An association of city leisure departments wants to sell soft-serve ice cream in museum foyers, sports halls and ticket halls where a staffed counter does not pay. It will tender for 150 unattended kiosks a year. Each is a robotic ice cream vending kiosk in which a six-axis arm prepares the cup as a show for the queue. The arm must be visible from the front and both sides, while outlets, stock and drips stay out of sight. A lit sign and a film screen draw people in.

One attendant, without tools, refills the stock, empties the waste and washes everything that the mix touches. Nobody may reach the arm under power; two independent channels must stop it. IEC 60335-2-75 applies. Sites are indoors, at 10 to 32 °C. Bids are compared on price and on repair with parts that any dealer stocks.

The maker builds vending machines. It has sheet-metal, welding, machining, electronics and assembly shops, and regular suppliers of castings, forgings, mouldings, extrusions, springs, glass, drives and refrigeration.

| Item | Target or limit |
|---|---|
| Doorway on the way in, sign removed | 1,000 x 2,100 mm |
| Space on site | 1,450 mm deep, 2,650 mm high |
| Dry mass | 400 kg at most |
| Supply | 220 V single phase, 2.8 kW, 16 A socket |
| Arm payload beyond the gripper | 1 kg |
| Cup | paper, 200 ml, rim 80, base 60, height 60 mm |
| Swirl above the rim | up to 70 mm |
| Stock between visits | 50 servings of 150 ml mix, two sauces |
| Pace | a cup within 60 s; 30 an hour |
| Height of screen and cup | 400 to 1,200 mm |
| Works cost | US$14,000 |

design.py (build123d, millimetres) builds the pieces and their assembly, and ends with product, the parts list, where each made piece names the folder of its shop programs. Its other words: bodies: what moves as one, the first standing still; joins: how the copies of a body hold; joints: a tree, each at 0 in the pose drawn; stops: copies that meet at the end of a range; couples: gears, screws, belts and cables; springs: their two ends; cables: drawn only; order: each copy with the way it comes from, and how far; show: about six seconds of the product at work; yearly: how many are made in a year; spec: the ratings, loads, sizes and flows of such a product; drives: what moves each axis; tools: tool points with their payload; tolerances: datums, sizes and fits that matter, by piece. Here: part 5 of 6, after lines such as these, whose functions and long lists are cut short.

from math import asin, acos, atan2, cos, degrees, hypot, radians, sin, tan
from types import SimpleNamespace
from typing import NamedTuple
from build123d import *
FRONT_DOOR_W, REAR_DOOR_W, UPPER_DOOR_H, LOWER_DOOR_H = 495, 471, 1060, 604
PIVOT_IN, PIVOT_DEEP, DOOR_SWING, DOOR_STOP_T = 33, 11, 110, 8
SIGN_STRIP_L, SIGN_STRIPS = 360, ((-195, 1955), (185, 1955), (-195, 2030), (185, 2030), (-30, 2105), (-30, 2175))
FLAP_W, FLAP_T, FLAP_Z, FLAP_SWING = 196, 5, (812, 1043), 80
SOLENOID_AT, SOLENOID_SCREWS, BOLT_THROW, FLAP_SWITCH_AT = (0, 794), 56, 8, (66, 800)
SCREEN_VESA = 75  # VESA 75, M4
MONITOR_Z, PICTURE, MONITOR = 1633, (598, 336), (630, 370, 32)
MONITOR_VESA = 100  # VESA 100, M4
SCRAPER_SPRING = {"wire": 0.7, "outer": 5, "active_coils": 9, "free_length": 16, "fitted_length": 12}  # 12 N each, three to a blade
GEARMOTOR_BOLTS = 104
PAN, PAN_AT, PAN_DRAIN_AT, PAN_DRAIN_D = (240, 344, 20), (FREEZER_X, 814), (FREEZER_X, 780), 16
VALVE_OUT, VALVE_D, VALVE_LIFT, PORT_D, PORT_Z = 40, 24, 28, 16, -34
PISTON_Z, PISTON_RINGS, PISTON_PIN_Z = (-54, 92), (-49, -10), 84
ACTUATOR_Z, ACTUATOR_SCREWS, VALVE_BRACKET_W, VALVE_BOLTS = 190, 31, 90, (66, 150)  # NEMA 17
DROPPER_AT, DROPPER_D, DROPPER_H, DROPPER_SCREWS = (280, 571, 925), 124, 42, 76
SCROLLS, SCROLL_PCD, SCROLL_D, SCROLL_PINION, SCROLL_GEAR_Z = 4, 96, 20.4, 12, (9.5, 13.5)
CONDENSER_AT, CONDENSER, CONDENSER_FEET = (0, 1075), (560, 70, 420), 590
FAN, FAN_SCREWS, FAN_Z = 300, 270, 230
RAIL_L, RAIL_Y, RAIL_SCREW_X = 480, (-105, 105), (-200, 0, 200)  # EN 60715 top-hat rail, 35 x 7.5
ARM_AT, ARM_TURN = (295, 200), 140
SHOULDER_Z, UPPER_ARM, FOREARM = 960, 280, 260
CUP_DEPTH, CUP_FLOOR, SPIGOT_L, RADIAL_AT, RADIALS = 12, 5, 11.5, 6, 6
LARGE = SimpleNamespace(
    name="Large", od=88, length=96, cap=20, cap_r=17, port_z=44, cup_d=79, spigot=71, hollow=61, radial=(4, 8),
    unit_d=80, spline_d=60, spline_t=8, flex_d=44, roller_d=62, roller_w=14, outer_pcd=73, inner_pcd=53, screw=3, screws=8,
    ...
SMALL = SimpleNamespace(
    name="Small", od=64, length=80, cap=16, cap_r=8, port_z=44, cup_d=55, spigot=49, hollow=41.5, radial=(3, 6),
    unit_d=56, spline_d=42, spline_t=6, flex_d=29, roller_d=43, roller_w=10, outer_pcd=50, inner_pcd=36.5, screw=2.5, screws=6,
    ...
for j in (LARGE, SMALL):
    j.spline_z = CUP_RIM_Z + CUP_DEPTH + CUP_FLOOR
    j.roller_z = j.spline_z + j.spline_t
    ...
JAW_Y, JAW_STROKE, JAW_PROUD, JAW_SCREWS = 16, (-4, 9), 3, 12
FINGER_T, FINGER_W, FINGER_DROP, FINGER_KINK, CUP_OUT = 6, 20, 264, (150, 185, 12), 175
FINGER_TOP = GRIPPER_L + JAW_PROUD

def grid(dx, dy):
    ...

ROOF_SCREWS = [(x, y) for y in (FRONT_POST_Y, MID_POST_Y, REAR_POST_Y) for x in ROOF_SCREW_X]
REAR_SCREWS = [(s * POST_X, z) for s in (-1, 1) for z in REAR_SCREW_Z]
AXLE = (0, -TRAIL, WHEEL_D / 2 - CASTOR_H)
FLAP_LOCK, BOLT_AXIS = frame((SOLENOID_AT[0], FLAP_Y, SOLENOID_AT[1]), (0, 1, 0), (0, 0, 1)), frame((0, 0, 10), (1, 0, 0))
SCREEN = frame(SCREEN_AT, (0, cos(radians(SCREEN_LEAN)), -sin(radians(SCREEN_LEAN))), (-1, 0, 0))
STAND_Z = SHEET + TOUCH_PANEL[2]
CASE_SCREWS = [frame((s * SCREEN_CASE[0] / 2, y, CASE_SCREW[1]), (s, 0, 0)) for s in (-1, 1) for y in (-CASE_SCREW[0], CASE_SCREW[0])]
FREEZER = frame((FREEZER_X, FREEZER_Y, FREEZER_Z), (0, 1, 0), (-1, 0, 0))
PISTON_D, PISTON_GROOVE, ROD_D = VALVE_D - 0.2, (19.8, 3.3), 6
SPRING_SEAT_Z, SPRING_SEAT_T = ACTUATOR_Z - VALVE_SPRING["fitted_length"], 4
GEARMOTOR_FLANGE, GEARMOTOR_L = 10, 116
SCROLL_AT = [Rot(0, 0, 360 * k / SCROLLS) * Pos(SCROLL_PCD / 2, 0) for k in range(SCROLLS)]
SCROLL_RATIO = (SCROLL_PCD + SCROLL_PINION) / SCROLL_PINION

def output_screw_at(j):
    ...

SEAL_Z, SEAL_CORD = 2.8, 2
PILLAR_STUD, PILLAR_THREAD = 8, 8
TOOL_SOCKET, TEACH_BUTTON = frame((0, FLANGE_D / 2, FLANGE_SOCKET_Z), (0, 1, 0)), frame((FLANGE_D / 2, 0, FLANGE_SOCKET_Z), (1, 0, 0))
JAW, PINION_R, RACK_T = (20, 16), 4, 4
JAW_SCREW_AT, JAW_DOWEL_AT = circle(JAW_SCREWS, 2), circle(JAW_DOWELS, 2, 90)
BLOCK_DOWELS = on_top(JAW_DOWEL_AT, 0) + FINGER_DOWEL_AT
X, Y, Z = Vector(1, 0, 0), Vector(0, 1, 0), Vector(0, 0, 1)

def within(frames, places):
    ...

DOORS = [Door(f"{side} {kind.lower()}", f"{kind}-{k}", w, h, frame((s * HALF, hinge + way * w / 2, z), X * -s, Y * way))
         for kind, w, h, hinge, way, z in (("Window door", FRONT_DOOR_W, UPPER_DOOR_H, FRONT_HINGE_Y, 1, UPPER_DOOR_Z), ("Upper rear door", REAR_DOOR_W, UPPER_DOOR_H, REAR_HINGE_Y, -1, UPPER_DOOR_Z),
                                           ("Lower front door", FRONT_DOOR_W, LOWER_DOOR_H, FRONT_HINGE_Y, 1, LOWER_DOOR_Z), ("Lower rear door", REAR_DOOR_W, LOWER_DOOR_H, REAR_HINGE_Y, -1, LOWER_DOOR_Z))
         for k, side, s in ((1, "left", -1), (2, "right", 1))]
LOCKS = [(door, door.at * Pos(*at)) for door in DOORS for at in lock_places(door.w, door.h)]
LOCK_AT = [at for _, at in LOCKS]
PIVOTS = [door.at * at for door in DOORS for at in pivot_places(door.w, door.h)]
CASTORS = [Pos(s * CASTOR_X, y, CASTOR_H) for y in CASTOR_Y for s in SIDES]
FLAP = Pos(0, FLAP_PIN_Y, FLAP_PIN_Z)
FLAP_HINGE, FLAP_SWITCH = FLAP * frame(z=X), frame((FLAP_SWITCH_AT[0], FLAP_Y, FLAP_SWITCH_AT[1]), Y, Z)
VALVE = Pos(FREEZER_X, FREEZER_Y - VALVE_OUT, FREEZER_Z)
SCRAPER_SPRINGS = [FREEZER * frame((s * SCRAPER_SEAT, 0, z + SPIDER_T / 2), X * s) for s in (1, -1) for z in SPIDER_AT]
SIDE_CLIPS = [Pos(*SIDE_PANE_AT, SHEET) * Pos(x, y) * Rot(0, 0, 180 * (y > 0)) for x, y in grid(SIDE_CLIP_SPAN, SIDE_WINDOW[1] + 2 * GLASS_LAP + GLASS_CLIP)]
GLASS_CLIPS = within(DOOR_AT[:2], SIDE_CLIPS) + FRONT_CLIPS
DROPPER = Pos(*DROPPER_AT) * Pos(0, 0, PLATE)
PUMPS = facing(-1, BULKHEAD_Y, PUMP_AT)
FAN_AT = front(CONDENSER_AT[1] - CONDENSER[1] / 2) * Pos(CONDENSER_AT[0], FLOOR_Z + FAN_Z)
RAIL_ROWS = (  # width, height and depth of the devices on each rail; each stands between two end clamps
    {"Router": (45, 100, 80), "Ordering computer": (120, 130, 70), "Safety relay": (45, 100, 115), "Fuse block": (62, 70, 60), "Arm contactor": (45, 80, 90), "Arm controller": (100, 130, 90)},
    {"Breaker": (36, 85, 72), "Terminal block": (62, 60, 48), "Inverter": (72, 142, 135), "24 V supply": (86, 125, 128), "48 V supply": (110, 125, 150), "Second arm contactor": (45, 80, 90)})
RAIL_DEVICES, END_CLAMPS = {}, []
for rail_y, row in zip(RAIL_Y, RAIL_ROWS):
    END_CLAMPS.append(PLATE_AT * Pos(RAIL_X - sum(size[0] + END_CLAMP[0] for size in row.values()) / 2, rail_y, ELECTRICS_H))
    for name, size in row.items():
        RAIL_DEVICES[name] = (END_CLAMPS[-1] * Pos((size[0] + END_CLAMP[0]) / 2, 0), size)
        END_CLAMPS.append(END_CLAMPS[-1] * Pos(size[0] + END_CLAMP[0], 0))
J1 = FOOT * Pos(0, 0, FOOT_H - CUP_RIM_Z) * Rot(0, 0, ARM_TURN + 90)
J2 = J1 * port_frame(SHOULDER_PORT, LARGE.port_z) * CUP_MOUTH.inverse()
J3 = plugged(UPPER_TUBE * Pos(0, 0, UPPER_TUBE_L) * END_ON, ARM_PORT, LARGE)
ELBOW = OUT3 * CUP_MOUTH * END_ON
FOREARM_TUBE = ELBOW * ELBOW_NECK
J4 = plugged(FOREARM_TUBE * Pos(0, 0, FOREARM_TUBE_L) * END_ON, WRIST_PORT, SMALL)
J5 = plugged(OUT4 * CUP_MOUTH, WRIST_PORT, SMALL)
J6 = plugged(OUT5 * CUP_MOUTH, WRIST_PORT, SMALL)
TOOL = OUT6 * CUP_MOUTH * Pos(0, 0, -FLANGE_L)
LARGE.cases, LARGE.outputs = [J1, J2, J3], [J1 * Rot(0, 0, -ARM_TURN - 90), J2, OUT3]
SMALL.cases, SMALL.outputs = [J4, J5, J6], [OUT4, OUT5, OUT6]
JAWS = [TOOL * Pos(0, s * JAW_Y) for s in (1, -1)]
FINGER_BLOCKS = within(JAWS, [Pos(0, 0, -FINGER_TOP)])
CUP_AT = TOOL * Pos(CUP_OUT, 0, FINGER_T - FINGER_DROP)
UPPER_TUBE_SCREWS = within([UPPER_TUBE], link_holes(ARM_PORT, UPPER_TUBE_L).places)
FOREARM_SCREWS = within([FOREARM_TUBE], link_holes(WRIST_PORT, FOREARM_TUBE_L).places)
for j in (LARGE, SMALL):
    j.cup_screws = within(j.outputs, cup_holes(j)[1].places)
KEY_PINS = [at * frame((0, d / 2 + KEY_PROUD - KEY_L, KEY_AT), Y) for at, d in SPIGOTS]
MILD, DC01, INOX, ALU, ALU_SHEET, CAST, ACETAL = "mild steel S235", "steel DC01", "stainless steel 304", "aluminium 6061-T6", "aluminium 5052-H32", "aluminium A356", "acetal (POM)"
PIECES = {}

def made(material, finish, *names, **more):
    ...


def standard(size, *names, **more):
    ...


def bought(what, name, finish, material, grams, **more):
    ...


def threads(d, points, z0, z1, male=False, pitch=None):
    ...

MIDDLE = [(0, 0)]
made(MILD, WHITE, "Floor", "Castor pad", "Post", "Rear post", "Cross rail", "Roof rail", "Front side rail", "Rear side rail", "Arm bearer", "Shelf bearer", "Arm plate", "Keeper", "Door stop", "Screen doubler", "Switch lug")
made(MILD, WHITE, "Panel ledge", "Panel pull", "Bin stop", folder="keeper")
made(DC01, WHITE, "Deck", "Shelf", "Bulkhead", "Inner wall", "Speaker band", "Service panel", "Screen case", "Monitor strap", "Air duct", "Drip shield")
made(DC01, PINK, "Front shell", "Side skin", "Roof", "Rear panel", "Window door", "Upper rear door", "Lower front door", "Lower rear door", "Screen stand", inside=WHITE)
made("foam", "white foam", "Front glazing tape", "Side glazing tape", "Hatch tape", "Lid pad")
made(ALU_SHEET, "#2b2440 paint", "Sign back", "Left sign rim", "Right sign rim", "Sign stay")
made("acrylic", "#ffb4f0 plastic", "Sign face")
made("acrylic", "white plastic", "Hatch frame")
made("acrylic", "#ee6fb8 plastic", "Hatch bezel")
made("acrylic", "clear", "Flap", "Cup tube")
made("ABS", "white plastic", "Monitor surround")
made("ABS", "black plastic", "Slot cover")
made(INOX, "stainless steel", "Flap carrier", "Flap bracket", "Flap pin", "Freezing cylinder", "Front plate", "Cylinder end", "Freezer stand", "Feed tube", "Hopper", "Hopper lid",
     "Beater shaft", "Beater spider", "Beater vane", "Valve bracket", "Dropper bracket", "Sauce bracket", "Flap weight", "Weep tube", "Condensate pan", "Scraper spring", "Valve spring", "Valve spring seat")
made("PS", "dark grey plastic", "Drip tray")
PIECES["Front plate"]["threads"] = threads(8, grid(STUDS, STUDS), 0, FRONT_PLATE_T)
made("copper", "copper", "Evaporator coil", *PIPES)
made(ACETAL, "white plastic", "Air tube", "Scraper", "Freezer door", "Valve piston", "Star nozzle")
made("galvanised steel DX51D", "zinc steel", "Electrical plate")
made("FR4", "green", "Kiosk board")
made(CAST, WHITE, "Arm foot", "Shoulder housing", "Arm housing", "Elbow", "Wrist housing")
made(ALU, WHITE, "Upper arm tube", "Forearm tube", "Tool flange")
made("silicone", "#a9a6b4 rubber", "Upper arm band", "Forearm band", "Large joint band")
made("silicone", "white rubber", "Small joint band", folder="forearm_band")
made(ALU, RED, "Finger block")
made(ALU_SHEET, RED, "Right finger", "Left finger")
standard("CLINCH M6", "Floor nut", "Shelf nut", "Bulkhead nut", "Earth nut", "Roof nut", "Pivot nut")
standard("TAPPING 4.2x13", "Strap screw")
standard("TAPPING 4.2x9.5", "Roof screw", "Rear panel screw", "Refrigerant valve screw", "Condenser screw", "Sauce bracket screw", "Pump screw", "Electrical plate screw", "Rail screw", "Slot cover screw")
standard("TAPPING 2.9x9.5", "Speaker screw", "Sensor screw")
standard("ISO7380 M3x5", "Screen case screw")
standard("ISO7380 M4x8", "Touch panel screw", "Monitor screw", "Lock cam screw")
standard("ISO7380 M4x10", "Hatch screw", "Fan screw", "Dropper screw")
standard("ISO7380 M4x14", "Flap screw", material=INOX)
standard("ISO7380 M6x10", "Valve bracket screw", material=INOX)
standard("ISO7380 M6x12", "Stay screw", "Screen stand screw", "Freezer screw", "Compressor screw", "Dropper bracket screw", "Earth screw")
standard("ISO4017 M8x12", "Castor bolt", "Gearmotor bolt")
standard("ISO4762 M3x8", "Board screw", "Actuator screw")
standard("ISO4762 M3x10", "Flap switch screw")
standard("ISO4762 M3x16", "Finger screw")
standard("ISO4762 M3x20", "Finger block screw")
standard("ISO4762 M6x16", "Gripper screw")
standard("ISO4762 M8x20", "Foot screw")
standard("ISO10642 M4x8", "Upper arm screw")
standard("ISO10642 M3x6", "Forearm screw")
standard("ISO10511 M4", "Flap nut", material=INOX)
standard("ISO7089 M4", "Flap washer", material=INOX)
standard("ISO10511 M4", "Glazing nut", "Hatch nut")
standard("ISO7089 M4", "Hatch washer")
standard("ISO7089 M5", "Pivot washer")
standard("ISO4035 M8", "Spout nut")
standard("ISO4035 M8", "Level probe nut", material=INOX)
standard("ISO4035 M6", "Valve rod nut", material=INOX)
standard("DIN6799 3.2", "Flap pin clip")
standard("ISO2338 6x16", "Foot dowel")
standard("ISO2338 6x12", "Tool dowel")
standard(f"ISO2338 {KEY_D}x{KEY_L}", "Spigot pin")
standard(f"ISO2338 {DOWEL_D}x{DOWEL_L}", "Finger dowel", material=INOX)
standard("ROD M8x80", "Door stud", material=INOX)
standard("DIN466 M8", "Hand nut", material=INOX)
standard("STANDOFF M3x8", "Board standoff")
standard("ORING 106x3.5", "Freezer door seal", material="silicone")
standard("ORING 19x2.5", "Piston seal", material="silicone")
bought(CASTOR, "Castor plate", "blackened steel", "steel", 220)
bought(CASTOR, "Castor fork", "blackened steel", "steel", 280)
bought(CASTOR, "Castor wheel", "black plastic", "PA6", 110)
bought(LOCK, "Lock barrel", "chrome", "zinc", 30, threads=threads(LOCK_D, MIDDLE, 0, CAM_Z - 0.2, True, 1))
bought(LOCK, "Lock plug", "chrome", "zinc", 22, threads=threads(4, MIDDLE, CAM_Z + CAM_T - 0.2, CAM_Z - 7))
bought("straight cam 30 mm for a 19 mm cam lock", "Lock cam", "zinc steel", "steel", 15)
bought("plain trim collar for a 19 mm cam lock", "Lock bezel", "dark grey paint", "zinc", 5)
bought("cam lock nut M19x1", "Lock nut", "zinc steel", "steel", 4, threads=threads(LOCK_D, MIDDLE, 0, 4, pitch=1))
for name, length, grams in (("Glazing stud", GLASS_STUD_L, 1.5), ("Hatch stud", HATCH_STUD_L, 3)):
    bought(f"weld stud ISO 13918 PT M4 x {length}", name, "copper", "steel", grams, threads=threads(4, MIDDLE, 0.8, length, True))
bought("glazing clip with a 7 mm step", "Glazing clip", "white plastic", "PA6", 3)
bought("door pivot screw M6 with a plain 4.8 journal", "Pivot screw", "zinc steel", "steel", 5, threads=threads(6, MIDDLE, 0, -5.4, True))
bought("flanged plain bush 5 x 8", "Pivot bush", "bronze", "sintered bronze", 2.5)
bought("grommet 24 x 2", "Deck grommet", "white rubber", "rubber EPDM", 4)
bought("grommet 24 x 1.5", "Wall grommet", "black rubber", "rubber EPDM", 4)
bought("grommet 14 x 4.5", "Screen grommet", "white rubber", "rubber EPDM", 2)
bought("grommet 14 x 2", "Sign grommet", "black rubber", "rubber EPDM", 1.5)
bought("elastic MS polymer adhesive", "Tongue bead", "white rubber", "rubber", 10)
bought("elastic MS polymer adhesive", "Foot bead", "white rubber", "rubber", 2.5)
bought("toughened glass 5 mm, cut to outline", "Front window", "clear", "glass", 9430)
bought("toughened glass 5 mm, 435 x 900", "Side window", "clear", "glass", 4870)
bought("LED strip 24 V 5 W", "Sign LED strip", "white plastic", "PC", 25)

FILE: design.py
bought("LED strip 24 V 2 W", "Hatch LED strip", "white plastic", "PC", 12)
bought("LED bar 24 V 12 W with diffuser", "Post LED bar", "white plastic", "aluminium", 190)
bought("LED bar 24 V 10 W with diffuser", "Top LED bar", "white plastic", "aluminium", 150)
bought("solenoid bolt 24 V 5 W, spring return", "Flap lock", "zinc steel", "steel", 80)
bought("solenoid bolt 24 V 5 W, spring return", "Flap bolt", "steel", "steel", 10)
bought("10.1 inch open-frame touch display 24 V 10 W", "Touch panel", "black plastic", "glass", 900, threads=threads(4, grid(SCREEN_VESA, SCREEN_VESA), STAND_Z, STAND_Z - 8))
bought("27 inch open-frame monitor 24 V 35 W", "Monitor", "black plastic", "glass", 5200, threads=threads(4, grid(MONITOR_VESA, MONITOR_VESA), MONITOR[2], MONITOR[2] - 8))
bought("speaker 8 ohm 5 W", "Speaker", "#f7b6e6 plastic", "steel", 110)
bought("deep pot magnet 16 x 20", "Panel magnet", "nickel", "steel", 30)
for name in ("Door switch", "Flap switch"):
    bought("two-channel coded door switch 24 V", name, "white plastic", "PA6", 20)
bought("coded magnet 14 x 20, self-adhesive", "Door switch magnet", "white plastic", "PA6", 12)
bought("coded magnet 7 x 20, self-adhesive", "Flap switch magnet", "white plastic", "PA6", 3)
bought("photoelectric cup sensor 24 V", "Cup sensor", "black plastic", "ABS", 15)
bought("emergency stop button 22 mm, two break contacts", "Stop button", "red plastic", "PA6", 60, threads=threads(22, MIDDLE, 0, -15, True, 1))
bought("panel nut M22x1", "Stop button nut", "black plastic", "PA6", 3, threads=threads(22, MIDDLE, 0, 5, pitch=1))
bought("panel nut M22x1", "Panel nut", "black plastic", "PA6", 3, threads=threads(22, MIDDLE, 0, 5, pitch=1))
bought("key switch 22 mm IP65, spring return, 24 V", "Reset switch", "black plastic", "PA6", 55, threads=threads(22, MIDDLE, 0, -15, True, 1))
bought("key switch 22 mm IP65, two positions, 24 V", "Mode switch", "black plastic", "PA6", 55, threads=threads(22, MIDDLE, 0, -15, True, 1))
bought("three-position enabling grip switch, two channels, 24 V", "Enabling switch", "yellow plastic", "PA6", 160)
bought("closed-cell PU foam, poured in place", "Insulation shell", "#e8dca8 foam", "foam", 420)
bought("slit closed-cell pipe insulation 10 x 6, 0.42 m", "Return lagging", "black foam", "foam", 8)
bought("slit closed-cell pipe insulation 10 x 6, 1 m", "Suction lagging", "black foam", "foam", 18)
bought("wrap-round roll-bond evaporator with copper tails, a slit hem and mix probe", "Hopper cooling jacket", "aluminium", "aluminium", 900)
bought("NTC probe 10 k with a pipe saddle, 3.3 V", "Cylinder probe", "copper", "copper", 8)
bought("two-electrode level probe M8 with moulded seal, food grade, 3.3 V", "Level probe", "white plastic", ACETAL, 8, threads=threads(8, MIDDLE, 0, -12, True))
bought("bell seal for a 25 mm beater shaft, food grade", "Shaft seal", "black rubber", "rubber FKM", 16)
GEARBOX, FAN_UNIT = "worm gearmotor size 50, 7.5:1, 220 V 750 W, with encoder", "fan motor 220 V 45 W with 280 mm impeller and guard"
ACTUATOR = "captive ball screw stepper actuator NEMA 17, 6 mm lead, back-drivable, with encoder, 24 V 20 W, 300 N"
bought(GEARBOX, "Beater gearmotor", "#4c6f9c paint", "aluminium", 13000, threads=threads(8, grid(GEARMOTOR_BOLTS, GEARMOTOR_BOLTS), 0, GEARMOTOR_FLANGE))
bought(GEARBOX, "Gearmotor output", "steel", "steel", 650)
bought(ACTUATOR, "Valve actuator", "black paint", "steel", 400, threads=threads(3, grid(ACTUATOR_SCREWS, ACTUATOR_SCREWS), 0, 6))
bought(ACTUATOR, "Valve actuator rod", "stainless steel", INOX, 25, threads=threads(ROD_D, MIDDLE, PISTON_PIN_Z - 6, SPRING_SEAT_Z + 8, True))
bought("knurled thumb screw DIN 653 M3 x 25", "Piston screw", "stainless steel", INOX, 3.5, threads=threads(3, MIDDLE, 0, -25, True))
bought("knurled thumb screw DIN 653 M4 x 16", "Nozzle screw", "stainless steel", INOX, 7, threads=threads(4, MIDDLE, 0, -16, True))
bought("constant-pressure expansion valve for R404A, solder ends", "Expansion valve", "brass", "brass", 140)
bought("high-pressure cut-out 28 bar, 220 V 6 A, solder stem", "Pressure switch", "brass", "brass", 45)
bought("three-way solenoid valve for R404A, 220 V 8 W", "Refrigerant valve", "brass", "brass", 320)
bought("hermetic compressor R404A 220 V 900 W with thermal cut-out and charging valve, on a base plate with rubber mounts", "Compressor", "black paint", "steel", 17500)
bought("finned condenser 560 x 420 with filter drier", "Condenser", "aluminium", "aluminium", 6500,
       threads=[{"male": False, "d": 4, "pitch": 0.7, "from": [x, -CONDENSER[1] / 2, FAN_Z + z], "to": [x, 10 - CONDENSER[1] / 2, FAN_Z + z]} for x, z in grid(FAN_SCREWS, FAN_SCREWS)])
bought(FAN_UNIT, "Fan frame", "black paint", "steel", 1700)
bought(FAN_UNIT, "Fan rotor", "black paint", "steel", 700)
DROPPER_UNIT, PUMP = "geared DC motor 24 V 6 W with encoder and four-scroll gearbox head for 80 mm cups", "geared DC motor 24 V 10 W with encoder and peristaltic pump head"
bought(DROPPER_UNIT, "Cup dropper", "light grey plastic", "ABS", 420, threads=threads(4, grid(DROPPER_SCREWS, DROPPER_SCREWS), 0, 9))
bought(DROPPER_UNIT, "Scroll ring", "white plastic", ACETAL, 8)
bought(DROPPER_UNIT, "Scroll", "white plastic", ACETAL, 4)
bought(PUMP, "Sauce pump", "#3d7fc4 plastic", "PA6", 210)
bought(PUMP, "Pump rotor", "white plastic", ACETAL, 10)
bought("bulkhead hose tail M8 for 6 mm hose", "Sauce spout", "stainless steel", INOX, 8, threads=threads(8, MIDDLE, 0, -10, True))
bought("sauce bottle 2 litres", "Sauce bottle", "white plastic", "HDPE", 130)
bought("flush drain fitting M16x1.5 with moulded seal and hose tail", "Pan drain", "white plastic", "PP", 4, threads=threads(PAN_DRAIN_D, MIDDLE, 0, -12, True, 1.5))
bought("back nut M16x1.5", "Pan drain nut", "white plastic", "PP", 1.5, threads=threads(PAN_DRAIN_D, MIDDLE, 0, 5, pitch=1.5))
bought("Euro box 400 x 300 x 170, closed walls", "Waste bin", "black plastic", "PP", 850)
bought("60 paper cups of 200 ml", "Cup stack", "white paper", "card", 300, prop=True)
bought("paper cup 200 ml", "Cup", "white paper", "card", 5, prop=True)
bought(f"top-hat rail 35 x 7.5 x {RAIL_L}", "Mounting rail", "zinc steel", "steel", 150)
for name, what, finish, grams in (
        ("Breaker", "two-pole circuit breaker and main switch 220 V 16 A with 30 mA earth leakage", "light grey plastic", 220), ("Terminal block", "fused terminal blocks 220 V 20 A with compressor relay", "grey plastic", 180),
        ("Inverter", "frequency inverter 220 V 750 W with safe torque off", "dark grey plastic", 1100), ("24 V supply", "power supply 220 V to 24 V 14.6 A", "aluminium", 1300),
        ("48 V supply", "power supply 220 V to 48 V 20 A, 26 A for 3 s", "aluminium", 2450), ("Router", "4G router 24 V 5 W", "black paint", 300), ("Ordering computer", "fanless computer 24 V 20 W", "black paint", 900),
        ("Fuse block", "six fuse terminals 24 V, 2 to 8 A, and four of 6.3 A for the arm", "grey plastic", 180), ("End clamp", "screwed end clamp", "grey plastic", 12),
        ("Safety relay", "configurable two-channel safety relay 24 V, 32 inputs", "yellow plastic", 240), *[(name, "contactor 48 V 32 A with mirror contact, coil 24 V", "grey plastic", 530) for name in ("Arm contactor", "Second arm contactor")],
        ("Arm controller", "motion computer with RS-485, soft start and brake chopper 24 V 15 W", "aluminium", 800)):
    bought(f"{what}, clip for 35 mm rail", name, finish, "PC-ABS V0", grams)
bought("ring terminal M6", "Earth lug", "tin", "copper", 2)
for use, d, grams in (("Earth", 6, 0.4), ("Compressor", 6, 0.4), ("Freezer", 6, 0.4), ("Gearmotor", 8, 0.7), ("Fan", 4, 0.2)):
    bought(f"toothed lock washer DIN 6797 M{d}", f"{use} lock washer", "zinc steel", "steel", grams)
bought("cable gland M20x1.5", "Cord gland", "black plastic", "PA6", 12, threads=threads(20, MIDDLE, 0, -12, True, 1.5))
bought("gland nut M20x1.5", "Gland nut", "black plastic", "PA6", 3, threads=threads(20, MIDDLE, 0, 6, pitch=1.5))
bought("earthed mains plug 220 V 16 A", "Mains plug", "black plastic", "PVC", 60)
bought("magnet base 4G puck aerial", "Aerial", "black plastic", "ABS", 45)
bought("M8 panel socket with its 8-pole plug", "Tool socket", "black plastic", "brass", 8, threads=threads(8, MIDDLE, 0, -10, True))
bought("push button M8", "Teach button", "grey plastic", "brass", 4, threads=threads(8, MIDDLE, 0, -10, True))
GRIPPER = "electric parallel gripper, rack and pinion, servo motor with encoder, 48 V 12 W, 26 mm stroke, 50 N"
bought(GRIPPER, "Gripper", "#e6e2ea paint", "aluminium", 400)
bought(GRIPPER, "Gripper pinion", "steel", "steel", 3)
bought(GRIPPER, "Gripper jaw", "steel", "steel", 25, threads=threads(3, JAW_SCREW_AT, -FINGER_TOP, 8 - FINGER_TOP))

for j, size, watts, brake, bearing, grams in ((LARGE, "size 17, high-torque series", 150, 0.6, 6804, (240, 68, 170, 12, 45, 50, 85, 200, 135)), (SMALL, "size 11", 40, 0.15, 6802, (90, 23, 70, 5, 22, 17, 32, 70, 48))):
    motor, unit = f"frameless servo motor {j.stator[0]} mm, 48 V {watts} W", f"strain wave reducer {size}, 100:1, with crossed roller bearing"
    holding = f"spring-applied brake {brake} N m, 48 V 4 W"
    for (what, name, finish), g in zip(((motor, "stator", "copper"), (motor, "rotor", "nickel"), (holding, "brake", "blackened steel"), (holding, "brake disc", "steel"), (unit, "flexspline", "steel"),
                                        (unit, "wave generator", "steel"), (unit, "circular spline", "steel"), (unit, "crossed roller bearing outer ring", "steel"), (unit, "crossed roller bearing inner ring", "steel")), grams):
        bought(what, f"{j.name} {name}", finish, "steel", g)
    PIECES[f"{j.name} crossed roller bearing inner ring"]["threads"] = threads(j.screw, output_screw_at(j), j.roller_z, j.roller_z + j.roller_w - 2)
    made("steel C45", "steel", f"{j.name} rotor shaft")
    made(ALU, "aluminium", f"{j.name} brake carrier", f"{j.name} output cup")
    made(INOX, "stainless steel", f"{j.name} cable tube")
    made("ABS", "white plastic", f"{j.name} cap")
    made("FR4", "green", f"{j.name} driver board")
    standard(f"BEARING {bearing}", f"{j.name} rotor bearing inner ring", f"{j.name} rotor bearing outer ring")
    standard(f"ORING {j.unit_d - 2 * SEAL_CORD}x{SEAL_CORD}", f"{j.name} output seal", material="rubber NBR")
    standard(f"ISO10642 M{j.radial[0]}x{j.radial[1]}", f"{j.name} cup screw")
    for use, length in (("brake", j.brake_screw), ("reducer", j.reducer_screw), ("output", j.output_screw), ("cap", j.cap_screw)):
        standard(f"ISO4762 M{j.screw}x{length}", f"{j.name} {use} screw")
    bought(f"wave washer for bearing {bearing}", f"{j.name} wave washer", "blackened steel", "spring steel", 0.5)
    bought(f"hexagon pillar M{j.screw} x {j.pillar}, male and female", f"{j.name} pillar", "zinc steel", "steel", 3,
           threads=threads(j.screw, MIDDLE, 0, -PILLAR_STUD, True) + threads(j.screw, MIDDLE, j.pillar, j.pillar - PILLAR_THREAD))
    bought(f"wrapped steel bush lined with PTFE, {j.tube[0]} x {j.shaft_bore} x 8", f"{j.name} tube bush", "steel", "steel", 2)
    bought(f"magnetic encoder ring {j.ring_d} mm", f"{j.name} rotor encoder ring", "black plastic", "steel", 10)
    bought(f"magnetic encoder ring {j.shaft + 2} mm", f"{j.name} output encoder ring", "black plastic", "steel", 3)

# ================================================================ what moves, what holds, and the order of assembly
BODIES, JOINS, JOINTS, COUPLES, DRIVES, STOPS = {"cabinet": []}, [], [], [], [], []
UP, LEFT, REAR, FORWARD = Z * 1200, X * -900, Y * 1200, Y * -300  # out by the open top, a door or the back; out from behind the inner wall


def some(name, *numbers):
    return [f"{name}-{n}" for n in numbers]


def batch(name, count, k=0):
    """The copies of the k-th set of count."""
    return some(name, *range(k * count + 1, (k + 1) * count + 1))


def one(*names):
    return [f"{name}-1" for name in names]


def point(at, *local):
    return [round(v, 3) for v in (at * Pos(*local)).position] if local else [round(v, 3) for v in at.position]


def toward(at, local=Z):
    return [round(v, 6) for v in (at * Pos(local)).position - at.position]


def join(kind, firsts, seconds):
    """Joins copies in pairs; one copy on either side is joined to all on the other."""
    JOINS.extend([a, b, kind] for a, b in zip(firsts * len(seconds) if len(firsts) == 1 else firsts, seconds * len(firsts) if len(seconds) == 1 else seconds))


def joint(name, on, members, at, axis=Z, kind="hinge", moves=None, **more):
    BODIES.setdefault(moves or name, []).extend(members)
    JOINTS.append({"name": name, "type": kind, "on": on, "moves": moves or name, "at": point(at), "axis": toward(at, axis), **more})


def put(names, way=None, travel=100, **more):
    return {"put": names, **({"from": list(way), "travel": travel} if way is not None else {}), **more}


def via(names, *moves):
    return {"put": names, "path": [list(move) for move in moves]}


def screwed(names, places, travel=30):
    """One step for each screw that has a direction of its own."""
    return [put([name], toward(at), travel) for name, at in zip(names, places)]


def group(name, *steps):
    return {"group": name, "steps": list(steps)}


# The castor bolts, the doors' pivot screws, the cams' screws, the freezer door's studs and all screws of the arm and the tool are fitted with thread lock, which is not drawn
# The cabinet is MIG welded, the sheets by stitches, and powder coated as one.
posts = batch("Post", 4) + batch("Rear post", 2)
front_clips = range(2 * len(SIDE_CLIPS) + 1, len(GLASS_CLIPS) + 1)
front_studs = some("Glazing stud", *front_clips) + batch("Hatch stud", 4)
join("weld", one("Floor"), batch("Castor pad", 4) + posts + batch("Cross rail", 3))
for k, rail in enumerate(batch("Cross rail", 6) + batch("Roof rail", 3)):
    join("weld", [rail], posts[2 * (k % 3):2 * (k % 3) + 2])
for k in range(6):
    join("weld", some("Front side rail", k + 1), [posts[k % 2], posts[2 + k % 2]])
    join("weld", some("Rear side rail", k + 1), [posts[2 + k % 2], posts[4 + k % 2]])
for k in (1, 2):
    join("weld", some("Arm bearer", k), some("Cross rail", 4, 5) + one("Arm plate"))
    join("weld", some("Cross rail", 6 + k), posts[2 * k - 2:2 * k] + one("Drip shield"))
    join("weld", some("Switch lug", k, k + 2, k + 4), [posts[1 + k]])
    join("weld", some("Shelf bearer", k), some("Cross rail", 5, 6) + one("Shelf"))
    join("weld", some("Side skin", k), [posts[1 + k], posts[3 + k], *some("Front side rail", k, k + 2, k + 4), *some("Rear side rail", k, k + 2, k + 4)])
    join("weld", one("Floor"), some("Front side rail", k) + some("Rear side rail", k))
join("weld", one("Deck"), some("Cross rail", 4, 5) + some("Front side rail", 3, 4) + one("Bulkhead", "Arm plate", "Screen doubler"))  # the deck's edges have unbroken seams
join("weld", batch("Bin stop", 3), 2 * one("Drip shield") + some("Cross rail", 8))
join("weld", one("Shelf"), some("Cross rail", 5, 6))
join("weld", one("Inner wall"), posts[2:4] + one("Speaker band") + batch("Panel ledge", 4))
join("weld", one("Bulkhead"), posts[2:4])
join("weld", one("Front shell"), posts[:2] + one("Floor", "Deck", "Screen doubler") + front_studs)
join("weld", batch("Keeper", len(LOCKS)), [posts[2 + door.name.startswith("right")] for door, _ in LOCKS])
for sheet, nuts in (("Floor", batch("Floor nut", 5)), ("Shelf", batch("Shelf nut", 4)), ("Bulkhead", batch("Bulkhead nut", 2)), ("Roof", batch("Roof nut", 4)),
                    ("Electrical plate", batch("Board standoff", 8) + one("Earth nut")), ("Arm plate", batch("Foot dowel", 2))):
    join("press", one(sheet), nuts)
join("snap", batch("Deck grommet", 10) + batch("Wall grommet", 4) + one("Screen grommet", "Sign grommet"), 3 * one("Deck") + 7 * one("Shelf") + 2 * one("Bulkhead") + 2 * one("Roof") + one("Front shell", "Sign back"))
left_locks = [k + 1 for k, (door, _) in enumerate(LOCKS) if door.name.startswith("left")]
right_locks = [k + 1 for k, (door, _) in enumerate(LOCKS) if door.name.startswith("right")]
ORDER = [
    put(one("Floor")), put(batch("Floor nut", 5), -Z, 20), put(batch("Castor pad", 4), -Z, 20), put(posts, Z, 20),
    put(batch("Cross rail", 3), Z, 1850), put(some("Front side rail", 1, 2) + some("Rear side rail", 1, 2), Z, 1850),
    put(some("Cross rail", 7, 8), Z, 1500), put(one("Drip shield"), Z, 1500), put(batch("Bin stop", 3), Z, 1500),
    put(batch("Cross rail", 3, 1), Z, 1250), put(batch("Arm bearer", 2) + batch("Shelf bearer", 2), Z, 1250), put(one("Arm plate"), Z, 1200),
    put(some("Front side rail", 3, 4) + some("Rear side rail", 3, 4), Z, 1200), put(one("Deck"), Z, 1200),
    group("shelf", put(one("Shelf")), put(batch("Shelf nut", 4), -Z, 20)), put(["@shelf"], Z, 1200),
    group("bulkhead", put(one("Bulkhead")), put(batch("Bulkhead nut", 2), Y, 20)), put(["@bulkhead"], Z, 1200),
    group("inner wall", put(one("Inner wall")), put(one("Speaker band"), -Y, 30), put(batch("Panel ledge", 4), -Y, 30)), put(["@inner wall"], Z, 1100),
    put(some("Keeper", *left_locks), -X, 40), put(some("Keeper", *right_locks), X, 40), put(batch("Switch lug", 2), Z, 300),
    put(some("Switch lug", 3, 5), -X, 40), put(some("Switch lug", 4, 6), X, 40),
    put(batch("Roof rail", 3), Z, 60), put(some("Front side rail", 5, 6) + some("Rear side rail", 5, 6), Z, 60),
    *screwed(batch("Door stop", len(PIVOTS)), PIVOTS, 15), put(one("Screen doubler"), Z, 20),
    group("front shell", put(one("Front shell")), put(front_studs, Y, 120)), put(["@front shell"], -Y, 150),
    put(some("Side skin", 1), -X, 20), put(some("Side skin", 2), X, 20)]

for k, at in enumerate(CASTORS, 1):
    joint(f"castor swivel {k}", "cabinet", some("Castor fork", k), at)
    joint(f"castor wheel {k}", f"castor swivel {k}", some("Castor wheel", k), at * Pos(AXLE), X)
    ORDER.append(put([f"Castor {part}-{k}" for part in ("plate", "fork", "wheel")], -Z, 30))
ORDER += [put(batch("Castor bolt", 16), -Z, 20), put(batch("Deck grommet", 10), Z, 20), put(batch("Wall grommet", 2), Y, 20)]


def earthing(k):
    return [put(some(name, k), Z, 20) for name in ("Earth lug", "Earth lock washer", "Earth screw")]


# Electrics and cooling
clamps = iter(batch("End clamp", len(END_CLAMPS)))
rows = [[next(clamps), *[name for device in row for name in (f"{device}-1", next(clamps))]] for row in RAIL_ROWS]
for rail, row in zip(batch("Mounting rail", 2), rows):
    join("clamp", [rail], row)
joint("fan", "cabinet", one("Fan rotor"), FAN_AT)
join("rests", one("Enabling switch"), one("Drip shield"))
DRIVES.append({"joint": "fan", "by": one("Fan frame", "Fan rotor"), "rated": 0.15, "peak": 0.25, "speed": 8100})
ORDER += [
    group("electrics", put(one("Electrical plate")), put(batch("Board standoff", 8) + one("Earth nut"), -Z, 20), *earthing(2), put(batch("Mounting rail", 2), Z, 20), put(batch("Rail screw", 6), Z, 20),
          *[put([name], -X, 520) for row in rows for name in row[::-1]], put(one("Kiosk board"), Z, 30), put(batch("Board screw", 8), Z, 20)),
    via(["@electrics"], Z * 60, LEFT), via(batch("Electrical plate screw", 4), Z * 60, LEFT), *earthing(1),
    put(one("Cord gland"), -Z, 30), put(one("Gland nut"), Z, 20), put(one("Mains plug"), Z, 50),
    via(one("Compressor"), Z * 60, Y * 550), *[via(batch(name, 4), Z * 260, LEFT) for name in ("Compressor lock washer", "Compressor screw")],
    group("condenser", put(one("Condenser")), put(one("Fan frame", "Fan rotor"), -Y, 30), put(batch("Fan lock washer", 4), -Y, 20), put(batch("Fan screw", 4), -Y, 20)),
    via(["@condenser"], Z * 60, Y * 250), via(batch("Condenser screw", 4), Z * 60, REAR), via(one("Discharge pipe"), Z * 20, X * -100, Z * 100, LEFT), via(one("Pressure switch"), Z * 60, REAR),
    via(one("Mode switch"), Z * 60, LEFT), via(one("Panel nut"), Z * -60, LEFT), via(one("Enabling switch"), Z * 60, LEFT),
    put(one("Reset switch") + some("Stop button", 4), -Y, 60), via(some("Panel nut", 2) + some("Stop button nut", 4), Y * 130, LEFT),
    put(some("Stop button", 2, 3), Z, 1200), via(some("Stop button nut", 2), Z * -70, LEFT), via(some("Stop button nut", 3), Z * -70, -LEFT)]

# Freezer: TIG welded, the coil soldered on. The seams that the mix wets are butts, welded through under purge gas and polished inside
join("weld", one("Freezing cylinder"), one("Front plate", "Cylinder end", "Freezer stand", "Feed tube"))
join("weld", some("Freezer stand", 2), one("Cylinder end", "Hopper"))
join("weld", one("Feed tube", "Weep tube"), one("Hopper", "Cylinder end"))
join("weld", one("Condensate pan"), batch("Freezer stand", 2))
join("weld", one("Beater shaft"), batch("Beater spider", 3) + batch("Beater vane", 6))
join("solder", one("Freezing cylinder"), one("Evaporator coil"))
# The refrigerant's way, silver soldered. While the beater runs, the valve feeds the cylinder's coil, and otherwise the hopper's jacket
for way in (one("Compressor", "Discharge pipe", "Condenser", "Liquid pipe", "Refrigerant valve", "Coil feed pipe", "Expansion valve", "Evaporator coil", "Return pipe", "Hopper cooling jacket", "Suction pipe", "Compressor"),
            [*one("Refrigerant valve", "Jacket feed pipe"), "Expansion valve-2", "Hopper cooling jacket-1"], one("Condenser", "Pressure switch")):
    join("solder", way[:-1], way[1:])
join("glue", one("Freezing cylinder"), one("Insulation shell", "Cylinder probe"))
join("glue", one("Hopper", "Hopper lid", "Return pipe", "Suction pipe"), one("Hopper cooling jacket", "Lid pad", "Return lagging", "Suction lagging"))
join("rests", one("Hopper lid", "Air tube"), one("Hopper"))
joint("beater", "cabinet", one("Beater shaft", "Gearmotor output", "Shaft seal") + batch("Beater spider", 3) + batch("Beater vane", 6) + batch("Scraper", 2) + batch("Scraper spring", 6), FREEZER)
# Without current the spring shuts the valve: the seals, the mix and the idle screw hold back about 75 N
SPRINGS = [{"copy": "Valve spring-1", "from": ["draw valve", point(VALVE, 0, 0, SPRING_SEAT_Z)], "to": ["cabinet", point(VALVE, 0, 0, ACTUATOR_Z)]},
           *[{"copy": f"Scraper spring-{k}", "from": ["beater", point(at)], "to": ["beater", point(at, 0, 0, SCRAPER_SPRING["fitted_length"])]} for k, at in enumerate(SCRAPER_SPRINGS, 1)]]
joint("draw valve", "cabinet", one("Valve piston", "Valve actuator rod", "Piston screw", "Valve spring seat", "Valve rod nut") + batch("Piston seal", 2), VALVE, kind="slide", range=[0, VALVE_LIFT])
DRIVES += [{"joint": "beater", "by": one("Beater gearmotor", "Gearmotor output"), "rated": 34, "peak": 60, "speed": 1116},
           {"joint": "draw valve", "by": one("Valve actuator", "Valve actuator rod"), "rated": 250, "peak": 300, "speed": 20}]
ORDER += [
    group("hopper", put(one("Hopper")), put(one("Hopper cooling jacket"), -Z, 160)),
    group("freezer", put(one("Freezing cylinder")), put(one("Front plate"), -Y, 20), put(one("Freezer stand"), Y, 320), put(one("Evaporator coil"), Y, 300), put(one("Cylinder end"), Y, 20),
          put(some("Freezer stand", 2), Y, 80), via(one("Weep tube"), Z * -20, X * 200), put(one("Condensate pan"), -Z, 30), put(one("Feed tube"), Z, 30), put(["@hopper"], Z, 30),
          put(one("Level probe"), Z, 200), via(one("Level probe nut"), Z * -20, X * 200), put(one("Cylinder probe"), X, 150), put(one("Beater gearmotor", "Gearmotor output"), Y, 40),
          *[via(some(name, k, k + 2), Y * -15, X * way) for name in ("Gearmotor lock washer", "Gearmotor bolt") for k, way in ((1, 400), (2, -400))], put(batch("Expansion valve", 2), -X, 150)),
    put(["@freezer"], Y, 560), *[via(names, Z * 60, LEFT) for names in (batch("Freezer lock washer", 4), batch("Freezer screw", 4), one("Refrigerant valve"), batch("Refrigerant valve screw", 2), one("Pan drain"))],
    via(one("Pan drain nut"), Z * -70, -LEFT), *[via([name], X * -30, Z * 60, X * -350) for name in one("Coil feed pipe", "Jacket feed pipe", "Return pipe")], put(one("Liquid pipe", "Suction pipe"), Z, 1600),
    put(one("Insulation shell"), in_place="poured"), put(one("Return lagging"), in_place="opened"), put(one("Suction lagging"), in_place="opened"),
    via(batch("Door stud", 4), FORWARD, UP), put(one("Air tube"), Z, 200), put(one("Hopper lid"), Z, 40), put(one("Lid pad"), Z, 40),
    group("beater", put(one("Beater shaft")), put(some("Beater spider", 2), -Y, 180), put(some("Beater spider", 1), -Y, 50), put(some("Beater spider", 3), Y, 140),
          put(some("Beater vane", 1, 3, 5), Z, 40), put(some("Beater vane", 2, 4, 6), -Z, 40), put(batch("Scraper spring", 3), -X, 30), put(batch("Scraper spring", 3, 1), X, 30),
          put(some("Scraper", 1), -X, 30), put(some("Scraper", 2), X, 30), put(one("Shaft seal"), Y, 140)),
    via(["@beater"], Y * -436, X * -200, Y * -700),
    group("piston", put(one("Valve piston")), put(batch("Piston seal", 2), -Z, 60)),
    group("freezer door", put(one("Freezer door")), put(one("Freezer door seal"), Y, 20), put(["@piston"], Z, 150), put(one("Star nozzle"), -Z, 20), put(batch("Nozzle screw", 2), -Z, 20)),
    via(["@freezer door"], FORWARD, UP), via(batch("Hand nut", 4), FORWARD, UP),
    group("valve drive", put(one("Valve bracket")), put(one("Valve actuator", "Valve actuator rod"), Z, 130), put(batch("Actuator screw", 4), -Z, 20),
          *[put([name], -Z, 130) for name in one("Valve spring", "Valve spring seat", "Valve rod nut")]),
    via(["@valve drive"], Z * 20, Y * -40, UP), via(batch("Valve bracket screw", 2), FORWARD, UP), via(one("Piston screw"), X * 40, FORWARD, UP)]

# Front window, hatch, screens and lights; glass and acrylic are bedded on elastic tape and held by studs.
join("glue", one("Front glazing tape"), one("Front shell", "Front window"))
join("glue", some("Hatch tape", 1, 1, 2, 2), one("Front shell", "Hatch frame", "Front shell", "Hatch bezel"))
join("glue", one("Tongue bead"), one("Front window", "Hatch frame"))
join("glue", one("Flap"), one("Flap switch magnet"))
join("weld", one("Flap carrier"), one("Flap weight"))
join("glue", one("Hatch frame"), one("Hatch LED strip"))
join("glue", batch("Post LED bar", 2) + one("Top LED bar"), posts[:2] + one("Roof rail"))
joint("flap", "cabinet", one("Flap", "Flap carrier", "Flap weight", "Flap switch magnet") + batch("Flap washer", 2) + batch("Flap screw", 2) + batch("Flap nut", 2), FLAP, X,
      range=[0, FLAP_SWING], holds_by="hand", after={"J3": -35, "J4": -35, "J6": -140})
joint("flap lock", "cabinet", one("Flap bolt"), FLAP_LOCK * BOLT_AXIS, kind="slide", range=[0, BOLT_THROW])
DRIVES.append({"joint": "flap lock", "by": one("Flap lock", "Flap bolt"), "rated": 2, "peak": 5, "speed": 100})

STOPS += [{"joint": "flap", "at": 0, "between": one("Flap", "Hatch frame")}, {"joint": "flap", "at": FLAP_SWING, "between": one("Flap", "Flap bracket")}]
ORDER += [
    via(one("Front glazing tape"), Y * 120, UP), via(one("Front window"), Y * 120, UP), *[via(some(name, *front_clips), Y * 120, UP) for name in ("Glazing clip", "Glazing nut")],
    group("flap carrier", put(one("Flap carrier")), put(one("Flap weight"), Y, 50)),
    group("flap", put(one("Flap")), put(["@flap carrier"], Y, 30), put(one("Flap switch magnet"), Y, 30), put(batch("Flap washer", 2), -Y, 20), put(batch("Flap screw", 2), -Y, 20), put(batch("Flap nut", 2), Y, 20)),
    group("hatch", put(one("Hatch frame")), put(one("Hatch LED strip"), -Z, 20), put(one("Hatch tape"), -Y, 20), put(["@flap"], Y, 30), put(one("Flap bracket", "Flap lock", "Flap bolt", "Flap switch"), Y, 90),
          put(batch("Hatch screw", 6) + batch("Flap switch screw", 2), Y, 20), put(one("Flap pin"), X, 250), *screwed(batch("Flap pin clip", 2), 2 * [FLAP_HINGE * Rot(0, -90, 0)], 15)),
    via(["@hatch"], Y * 120, UP), *[via(batch(name, 4), Y * 120, UP) for name in ("Hatch washer", "Hatch nut")],
    put(one("Tongue bead"), in_place="poured"), put(some("Hatch tape", 2), -Y, 20), put(one("Hatch bezel"), -Y, 20),
    via(some("Post LED bar", 1), X * 30, Y * 60, UP), via(some("Post LED bar", 2), X * -30, Y * 60, UP), via(one("Top LED bar"), Z * -30, Y * 60, UP),
    group("order screen", put(one("Screen stand")), put(one("Touch panel"), toward(SCREEN, -Z), 40), put(batch("Touch panel screw", 4), toward(SCREEN), 15), put(one("Screen case"), toward(SCREEN, -Z), 40),
          *screwed(batch("Screen case screw", 4), within([SCREEN], CASE_SCREWS), 15)),
    put(["@order screen"], -Y, 30), put(batch("Screen stand screw", 2), -Y, 20), put(one("Screen grommet"), -Y, 12),
    via(batch("Speaker", 2), Y * 30, UP), via(batch("Speaker screw", 4), REAR),
    group("monitor", put(one("Monitor")), put(one("Monitor strap"), Y, 50), put(batch("Monitor screw", 4), Y, 20)),
    via(["@monitor"], REAR), via(one("Monitor surround"), Y * -30, UP), via(batch("Strap screw", 4), REAR), via(one("Slot cover"), Y * 60, UP), via(batch("Slot cover screw", 3), Y * 60, UP),
    put(some("Door switch", 1, 3, 5, 7), -X, 60), put(some("Door switch", 2, 4, 6, 8), X, 60), via(one("Cup sensor"), FORWARD, UP), put(one("Stop button"), Y, 60), via(one("Stop button nut"), Y * -50, UP),
    put(some("Sensor screw", 1, 2, 7, 8, 11, 12, 15, 16), -X, 40), put(some("Sensor screw", 3, 4, 9, 10, 13, 14, 17, 18), X, 40), via(batch("Sensor screw", 2, 2), FORWARD, UP)]

# Cups, sauces and the white panels, which hang on their ledges and are drawn to the wall by magnets
join("rests", one("Cup tube", "Drip tray", "Waste bin") + batch("Sauce bottle", 2), one("Cup dropper", "Deck", "Drip shield", "Shelf", "Shelf"))
join("glue", batch("Panel magnet", 6), some("Service panel", 1, 1, 1, 2, 2, 2))
join("weld", one("Service panel"), one("Panel pull"))
join("magnet", one("Inner wall"), batch("Panel magnet", 6))
joint("cup dropper", "cabinet", one("Scroll ring"), DROPPER)
for k, at in enumerate(SCROLL_AT, 1):
    joint(f"scroll {k}", "cabinet", some("Scroll", k), DROPPER * at)
    COUPLES.append({"follows": f"scroll {k}", "drive": "cup dropper", "ratio": SCROLL_RATIO, "between": [f"Scroll-{k}", "Scroll ring-1"], "unit": True})
joint("cup stack", "cabinet", one("Cup stack"), DROPPER, kind="slide", range=[0, 70], lifts_off=True)  # its weight keeps it on the scrolls
DRIVES.append({"joint": "cup dropper", "by": one("Cup dropper", "Scroll ring"), "rated": 1, "peak": 2, "speed": 180})
ORDER += [
    group("dropper", put(one("Dropper bracket")), put(one("Cup dropper", "Scroll ring") + batch("Scroll", SCROLLS), Z, 90), put(batch("Dropper screw", 4), -Z, 20)), via(["@dropper"], FORWARD, UP), via(batch("Dropper bracket screw", 2), FORWARD, UP),
    via(one("Cup tube", "Cup stack"), Z * 83, Y * 20, Z * 70, Y * 200, UP),
    group("spouts", put(one("Sauce bracket")), put(batch("Sauce spout", 2), Z, 30), put(batch("Spout nut", 2), -Z, 30)), via(["@spouts"], FORWARD, UP), via(batch("Sauce bracket screw", 2), FORWARD, UP)]
for k, at in enumerate(PUMPS, 1):
    joint(f"sauce pump {k}", "cabinet", some("Pump rotor", k), at)
    DRIVES.append({"joint": f"sauce pump {k}", "by": [f"Sauce pump-{k}", f"Pump rotor-{k}"], "rated": 0.3, "peak": 0.6, "speed": 900})
    ORDER.append(via([f"Sauce pump-{k}", f"Pump rotor-{k}"], FORWARD, UP))
ORDER += [via(batch("Pump screw", 4), FORWARD, UP), via(one("Drip tray"), Z * 20, Y * -200, UP), via(one("Waste bin"), Z * 10, Y * -40, LEFT), via(batch("Sauce bottle", 2), Z * 40, LEFT)]
for k in (0, 1):
    ORDER += [group(f"panel {k + 1}", put(some("Service panel", k + 1)), *[put(one("Panel pull"), -Y, 30)] * (k == 0), put(batch("Panel magnet", 3, k), Y, 30)), via([f"@panel {k + 1}"], Y * -50, X * (30 - 60 * k), UP)]

# Arm. The housings of J1 and J2 turn on their outputs; the other housings carry theirs
RATIO = 101  # a 100:1 set with the flexspline held and the ring as output
LINKS = ["cabinet", "shoulder", "upper arm", "forearm", "wrist 1", "wrist 2", "wrist 3"]
LARGE.torque = {"rated": 35.8, "peak": 63}  # 3.1 A and 5.5 A through the reducer at 75 %; the reducer is rated 31 N m at 2000 rpm, and bears 51 on average and 70 at peak
SMALL.torque = {"rated": 5, "peak": 11}  # both are the reducer's limits
# The ranges are the arm's own. In the chamber the controller's keep-out zones stop it short of the walls, the glass and the deck
AXES = [(LARGE, 0, "Shoulder housing-1", [-175, 175]), (LARGE, 1, "Arm housing-1", [-130, 130]), (LARGE, 2, "Arm housing-2", [-240, 60]),
        (SMALL, 0, "Wrist housing-1", [-265, 85]), (SMALL, 1, "Wrist housing-2", [-85, 265]), (SMALL, 2, "Wrist housing-3", [-175, 175])]
KEYED = [("Arm foot-1", 0), ("Shoulder housing-1", 1), ("Elbow-1", 3), ("Wrist housing-2", 4), ("Wrist housing-3", 5), ("Tool flange-1", 6),
         ("Arm housing-1", 2), ("Arm housing-2", 2), ("Elbow-1", 3), ("Wrist housing-1", 3)]  # the piece and the link of each spigot
for k, (owner, link) in enumerate(KEYED, 1):
    join("press", [owner], some("Spigot pin", k))
    BODIES.setdefault(LINKS[link], []).append(f"Spigot pin-{k}")


def spigot_pins(piece):
    return [put(some("Spigot pin", k + 1), toward(KEY_PINS[k]), 30) for k, (owner, _) in enumerate(KEYED) if owner == piece]


# Boards and caps go on last: the cores are drawn through the mated arm with their contacts crimped on, which are then clicked into the plugs
CLOSING = []
for n, (j, k, housing, travel) in enumerate(AXES, 1):
    def parts(*names, count=1):
        return [copy for name in names for copy in batch(f"{j.name} {name}", count, k)]

    at, name = j.cases[k], f"J{n}"
    up, down = toward(at), toward(at, -Z)
    case_link, output_link = (LINKS[n], LINKS[n - 1]) if n <= 2 else (LINKS[n - 1], LINKS[n])
    inner, outer = parts("rotor bearing inner ring", count=2), parts("rotor bearing outer ring", count=2)
    reducer = parts("flexspline", "crossed roller bearing outer ring", "crossed roller bearing inner ring", "circular spline", "wave generator")
    joint(name, LINKS[n - 1], [], at, moves=LINKS[n], range=travel)
    joint(f"{name} rotor", case_link, parts("rotor", "rotor shaft", "brake disc", "wave generator", "tube bush", "rotor encoder ring") + inner, at)
    BODIES[case_link] += [housing, *outer, *parts("stator", "wave washer", "brake carrier", "brake", "flexspline", "crossed roller bearing outer ring", "driver board", "cap"),
                          *parts("pillar", "brake screw", "cap screw", count=3), *parts("reducer screw", count=j.screws)]
    BODIES[output_link] += [*parts("circular spline", "crossed roller bearing inner ring", "output cup", "output seal", "cable tube", "output encoder ring", "joint band"),
                            *parts("output screw", count=j.screws), *parts("cup screw", count=RADIALS)]
    COUPLES.append({"follows": f"{name} rotor", "drive": name, "ratio": -RATIO if n <= 2 else RATIO, "between": parts("wave generator", "flexspline" if n <= 2 else "circular spline"), "unit": True})
    DRIVES.append({"joint": name, "by": parts("stator", "rotor"), **j.torque, "speed": 180, "brake": True})
    join("glue", [housing, *parts("rotor shaft", "output cup", "cable tube")], parts("stator", "rotor", "cable tube", "output encoder ring"))
    join("glue", [housing, *3 * parts("rotor shaft")], [outer[0], *parts("rotor encoder ring", "brake disc", "wave generator")])  # retaining compound; the flats carry the torque
    join("press", parts("rotor shaft"), inner + parts("tube bush"))
    join("press", parts("output cup"), parts("joint band"))  # this band, like those on the tubes, is stretched over its screws
    ORDER += [
        group(f"{name} shaft", put(parts("rotor shaft")), put(parts("rotor"), up, 60), put([inner[0], outer[0]], down, 40), put([inner[1], outer[1]], up, 40), put(parts("tube bush"), up, 20)),
        group(f"{name} cup", put(parts("output cup")), put(parts("cable tube"), up, 20), put(parts("output seal"), up, 100)),
        group(name, put([housing]), put(parts("stator"), up, 70), put([f"@{name} shaft"], up, 100), put(parts("wave washer"), up, 40), put(parts("brake carrier"), up, 40),
              put(parts("pillar", count=3), up, 50), put(parts("brake", "brake disc"), up, 40), put(parts("brake screw", count=3), up, 40), put(parts("rotor encoder ring"), up, 20),
              put(reducer, down, 40), put(parts("reducer screw", count=j.screws), down, 45), put([f"@{name} cup"], down, 110), put(parts("output screw", count=j.screws), down, 40),
              put(parts("output encoder ring"), up, 20), *spigot_pins(housing))]
    CLOSING += [put(parts("driver board"), up, 20), put(parts("cap"), up, 20), put(parts("cap screw", count=3), up, 30)]
BODIES["upper arm"] += one("Upper arm tube") + batch("Upper arm screw", 12) + batch("Upper arm band", 2)
BODIES["forearm"] += one("Elbow", "Forearm tube") + batch("Forearm screw", 12) + batch("Forearm band", 2)
BODIES["wrist 3"] += one("Tool flange", "Tool socket", "Teach button", "Tool dowel", "Gripper") + batch("Gripper screw", 4)
join("press", batch("Upper arm band", 2) + batch("Forearm band", 2) + one("Tool dowel"), one("Upper arm tube", "Upper arm tube", "Forearm tube", "Forearm tube", "Tool flange"))
join("glue", one("Foot bead"), one("Arm foot", "Deck"))
joint("gripper", "wrist 3", one("Gripper pinion"), TOOL, range=[round(degrees(stroke / PINION_R)) for stroke in JAW_STROKE])
for k, (name, finger, way) in enumerate((("right finger", "Right finger", Y), ("left finger", "Left finger", -Y))):
    joint(name, "wrist 3", [f"Gripper jaw-{k + 1}", f"Finger block-{k + 1}", f"{finger}-1", *batch("Finger block screw", 2, k), *batch("Finger screw", 2, k), *batch("Finger dowel", 4, k)],
          JAWS[k], way, "slide", range=list(JAW_STROKE))
    join("press", some("Finger block", k + 1), batch("Finger dowel", 4, k))
    COUPLES.append({"follows": name, "drive": "gripper", "ratio": round(radians(PINION_R), 4), "between": [f"Gripper jaw-{k + 1}", "Gripper pinion-1"], "unit": True})
# The cup hangs by its rim in the fingers, and is lifted out. A hand that pulls at the fingers slips the wrist's brakes at about 45 N; a finger bears 84 N
joint("cup", "wrist 3", one("Cup"), CUP_AT, kind="slide", range=[0, 70], comes_out=True)
DRIVES.append({"joint": "gripper", "by": one("Gripper", "Gripper pinion"), "rated": 0.4, "peak": 0.5, "speed": 360})


def cup_screws(j, k):
    return [*screwed(batch(f"{j.name} cup screw", RADIALS, k), j.cup_screws[RADIALS * k:]), put(some(f"{j.name} joint band", k + 1), in_place="opened")]


ORDER += [
    group("tool flange", put(one("Tool flange")), put(one("Tool dowel"), -Z, 20), *spigot_pins("Tool flange-1"), *screwed(one("Tool socket", "Teach button"), [TOOL * TOOL_SOCKET, TOOL * TEACH_BUTTON])),
    group("upper arm", put(one("Upper arm tube")), put(["@J2"], -Z, 30), put(["@J3"], Z, 30), *screwed(batch("Upper arm screw", 12), UPPER_TUBE_SCREWS), put(batch("Upper arm band", 2), in_place="opened")),
    group("elbow", put(one("Elbow")), *spigot_pins("Elbow-1")),
    group("forearm", put(one("Forearm tube")), put(["@elbow"], toward(FOREARM_TUBE, -Z), 30), put(["@J4"], toward(FOREARM_TUBE), 30), *screwed(batch("Forearm screw", 12), FOREARM_SCREWS),
          put(batch("Forearm band", 2), in_place="opened"), put(["@J5"], toward(J4, -Z), 30), *cup_screws(SMALL, 0), put(["@J6"], toward(J5, -Z), 30), *cup_screws(SMALL, 1),
          put(["@tool flange"], -Z, 30), *cup_screws(SMALL, 2)),
    group("arm", put(one("Arm foot")), *spigot_pins("Arm foot-1"), put(["@J1"], Z, 30), *cup_screws(LARGE, 0), put(["@upper arm"], toward(J2), 30), *cup_screws(LARGE, 1),
          put(["@forearm"], toward(J3, -Z), 30), *cup_screws(LARGE, 2), *CLOSING),
    via(batch("Foot dowel", 2), UP), via(["@arm"], Z * 60, Y * 65, UP), via(some("Foot screw", 1, 4), Z * 80, -LEFT), via(some("Foot screw", 2, 3), Z * 80, LEFT), put(one("Foot bead"), in_place="poured"),
    *[group(f"finger block {k + 1}", put(some("Finger block", k + 1)), *screwed(batch("Finger dowel", 4, k), within([at], BLOCK_DOWELS))) for k, at in enumerate(FINGER_BLOCKS)],
    put(one("Gripper", "Gripper pinion") + batch("Gripper jaw", 2), -Z, 30), put(batch("Gripper screw", 4), -Z, 90), put(["@finger block 1"], -Z, 20), put(["@finger block 2"], -Z, 20), put(batch("Finger block screw", 4), -Z, 30),
    via(one("Right finger", "Left finger"), toward(TOOL, X * 5), X * -220, Y * 120, UP), via(batch("Finger screw", 4), toward(TOOL, X * 20), LEFT), via(one("Cup"), Z * 70, Y * 80, LEFT)]

# Doors
for n, door in enumerate(DOORS):
    locks = [k for k, (owner, _) in enumerate(LOCKS, 1) if owner is door]
    nuts, pins, bushes, stops = (batch(name, 2, n) for name in ("Pivot nut", "Pivot screw", "Pivot bush", "Door stop"))
    glazing, magnet = [f"Side glazing tape-{n + 1}", f"Side window-{n + 1}"] * (n < 2), some("Door switch magnet", n + 1)
    clips = [batch(f"Glazing {name}", len(SIDE_CLIPS), n) for name in ("stud", "clip", "nut") if glazing]
    barrels, plugs, bezels, lock_nuts = (some(f"Lock {name}", *locks) for name in ("barrel", "plug", "bezel", "nut"))
    side, level, pivots = n % 2 + 1, 2 * (door.h == UPPER_DOOR_H), PIVOTS[2 * n:2 * n + 2]
    rails = [f"{'Front' if door.w == FRONT_DOOR_W else 'Rear'} side rail-{side + level + 2 * (toward(at)[2] < 0)}" for at in pivots]
    inward, way_out = Vector(toward(door.at)), UP if level else REAR
    joint(door.name, "cabinet", [door.piece, *nuts, *pins, *glazing, *magnet, *sum(clips, []), *barrels, *bezels, *lock_nuts], pivots[0], toward(pivots[0].inverse() * door.at, Y),
          range=[0, DOOR_SWING], after={f"lock {k}": 90 for k in locks})
    for k in locks:
        joint(f"lock {k}", door.name, [f"Lock {name}-{k}" for name in ("plug", "cam", "cam screw")], LOCK_AT[k - 1], range=[0, 90], holds_by=[f"Lock barrel-{k}", f"Lock plug-{k}"])
    STOPS += [{"joint": door.name, "at": 0, "between": [door.piece, f"Keeper-{locks[0]}"]},
              *[{"joint": door.name, "at": DOOR_SWING, "between": [door.piece, stop]} for stop in stops]]
    join("weld", stops, rails)
    join("press", nuts + bushes, 2 * [door.piece] + rails)
    if glazing:
        join("glue", [door.piece, glazing[0]], glazing)
        join("weld", [door.piece], clips[0])
    join("glue", [door.piece], magnet)
    ORDER += [*screwed(bushes, pivots, 15), put(some("Pivot washer", n + 1), Z, 15),
              group(door.name, put([door.piece]), *[put(studs, inward, 40) for studs in clips[:1]], *screwed(nuts, pivots, 15), *[put([name], inward, 40) for name in glazing + magnet], *[put(names, inward, 40) for names in clips[1:]],
                    put(bezels, -inward, 20), *[put(list(pair), -inward, 50) for pair in zip(barrels, plugs)], put(lock_nuts, inward, 40)), put([f"@{door.name}"], -inward, 40),
              *[via([pin], toward(at, Z * 66), inward * 60, way_out) for pin, at in zip(pins, pivots)],
              *[via(some(name, k), inward * 45, way_out) for k in locks for name in ("Lock cam", "Lock cam screw")]]

# Rear panel, roof and sign
rims = one("Left sign rim", "Right sign rim")
join("weld", one("Sign back"), rims + batch("Sign stay", 2))
join("glue", one("Sign back"), batch("Sign LED strip", len(SIGN_STRIPS)))
join("glue", rims, one("Sign face"))  # by a fillet of elastic adhesive inside the rim, which is not drawn
join("weld", one("Rear panel"), one("Air duct"))
join("magnet", one("Aerial"), one("Roof"))
ORDER += [
    group("rear panel", put(one("Rear panel")), put(one("Air duct"), -Y, 20)), put(["@rear panel"], Y, 80),
    put(batch("Rear panel screw", len(REAR_SCREWS)), Y, 20),
    group("roof", put(one("Roof")), put(batch("Roof nut", 4), -Z, 20), put(batch("Wall grommet", 2, 1), Z, 20)), put(["@roof"], Z, 30), put(batch("Roof screw", len(ROOF_SCREWS)), Z, 20), put(one("Aerial"), Z, 20),
    group("sign", put(one("Sign back")), *[put([rim], -Y, 20) for rim in rims], put(batch("Sign stay", 2) + one("Sign grommet"), Y, 20), put(batch("Sign LED strip", len(SIGN_STRIPS)), -Y, 50), put(one("Sign face"), -Y, 20)),
    put(["@sign"], Z, 100), put(batch("Stay screw", 4), Z, 20)]


def reach(x, y, z, heading):
    """The arm's angles that bring the cup's rim to x, y, z, with the fingers along heading and the wrist turned over to point forward."""
    wrist = ELBOW.inverse() * J6 * Pos(0, 0, SMALL.port_z)
    aside, ahead = -(J1.inverse() * J6).position.X, FOREARM - wrist.position.X
    dx, dy = x - CUP_OUT * cos(radians(heading)) - ARM_AT[0], y - CUP_OUT * sin(radians(heading)) - ARM_AT[1]
    turn = degrees(atan2(dy, dx) + asin(aside / hypot(dx, dy))) % 360
    out, up = (dx * dx + dy * dy - aside * aside) ** 0.5 - ahead, z - CUP_AT.position.Z + UPPER_ARM
    bend = acos((out * out + up * up - UPPER_ARM ** 2 - FOREARM ** 2) / (2 * UPPER_ARM * FOREARM))
    lean = degrees(atan2(out, up) - atan2(FOREARM * sin(bend), UPPER_ARM + FOREARM * cos(bend)))
    angles = (turn - ARM_TURN, lean, degrees(bend) - 90, lean + degrees(bend) - 270, 180, (heading - turn + 270) % 360 - 180)
    return {f"J{n}": round(angle, 1) for n, angle in enumerate(angles, 1)}
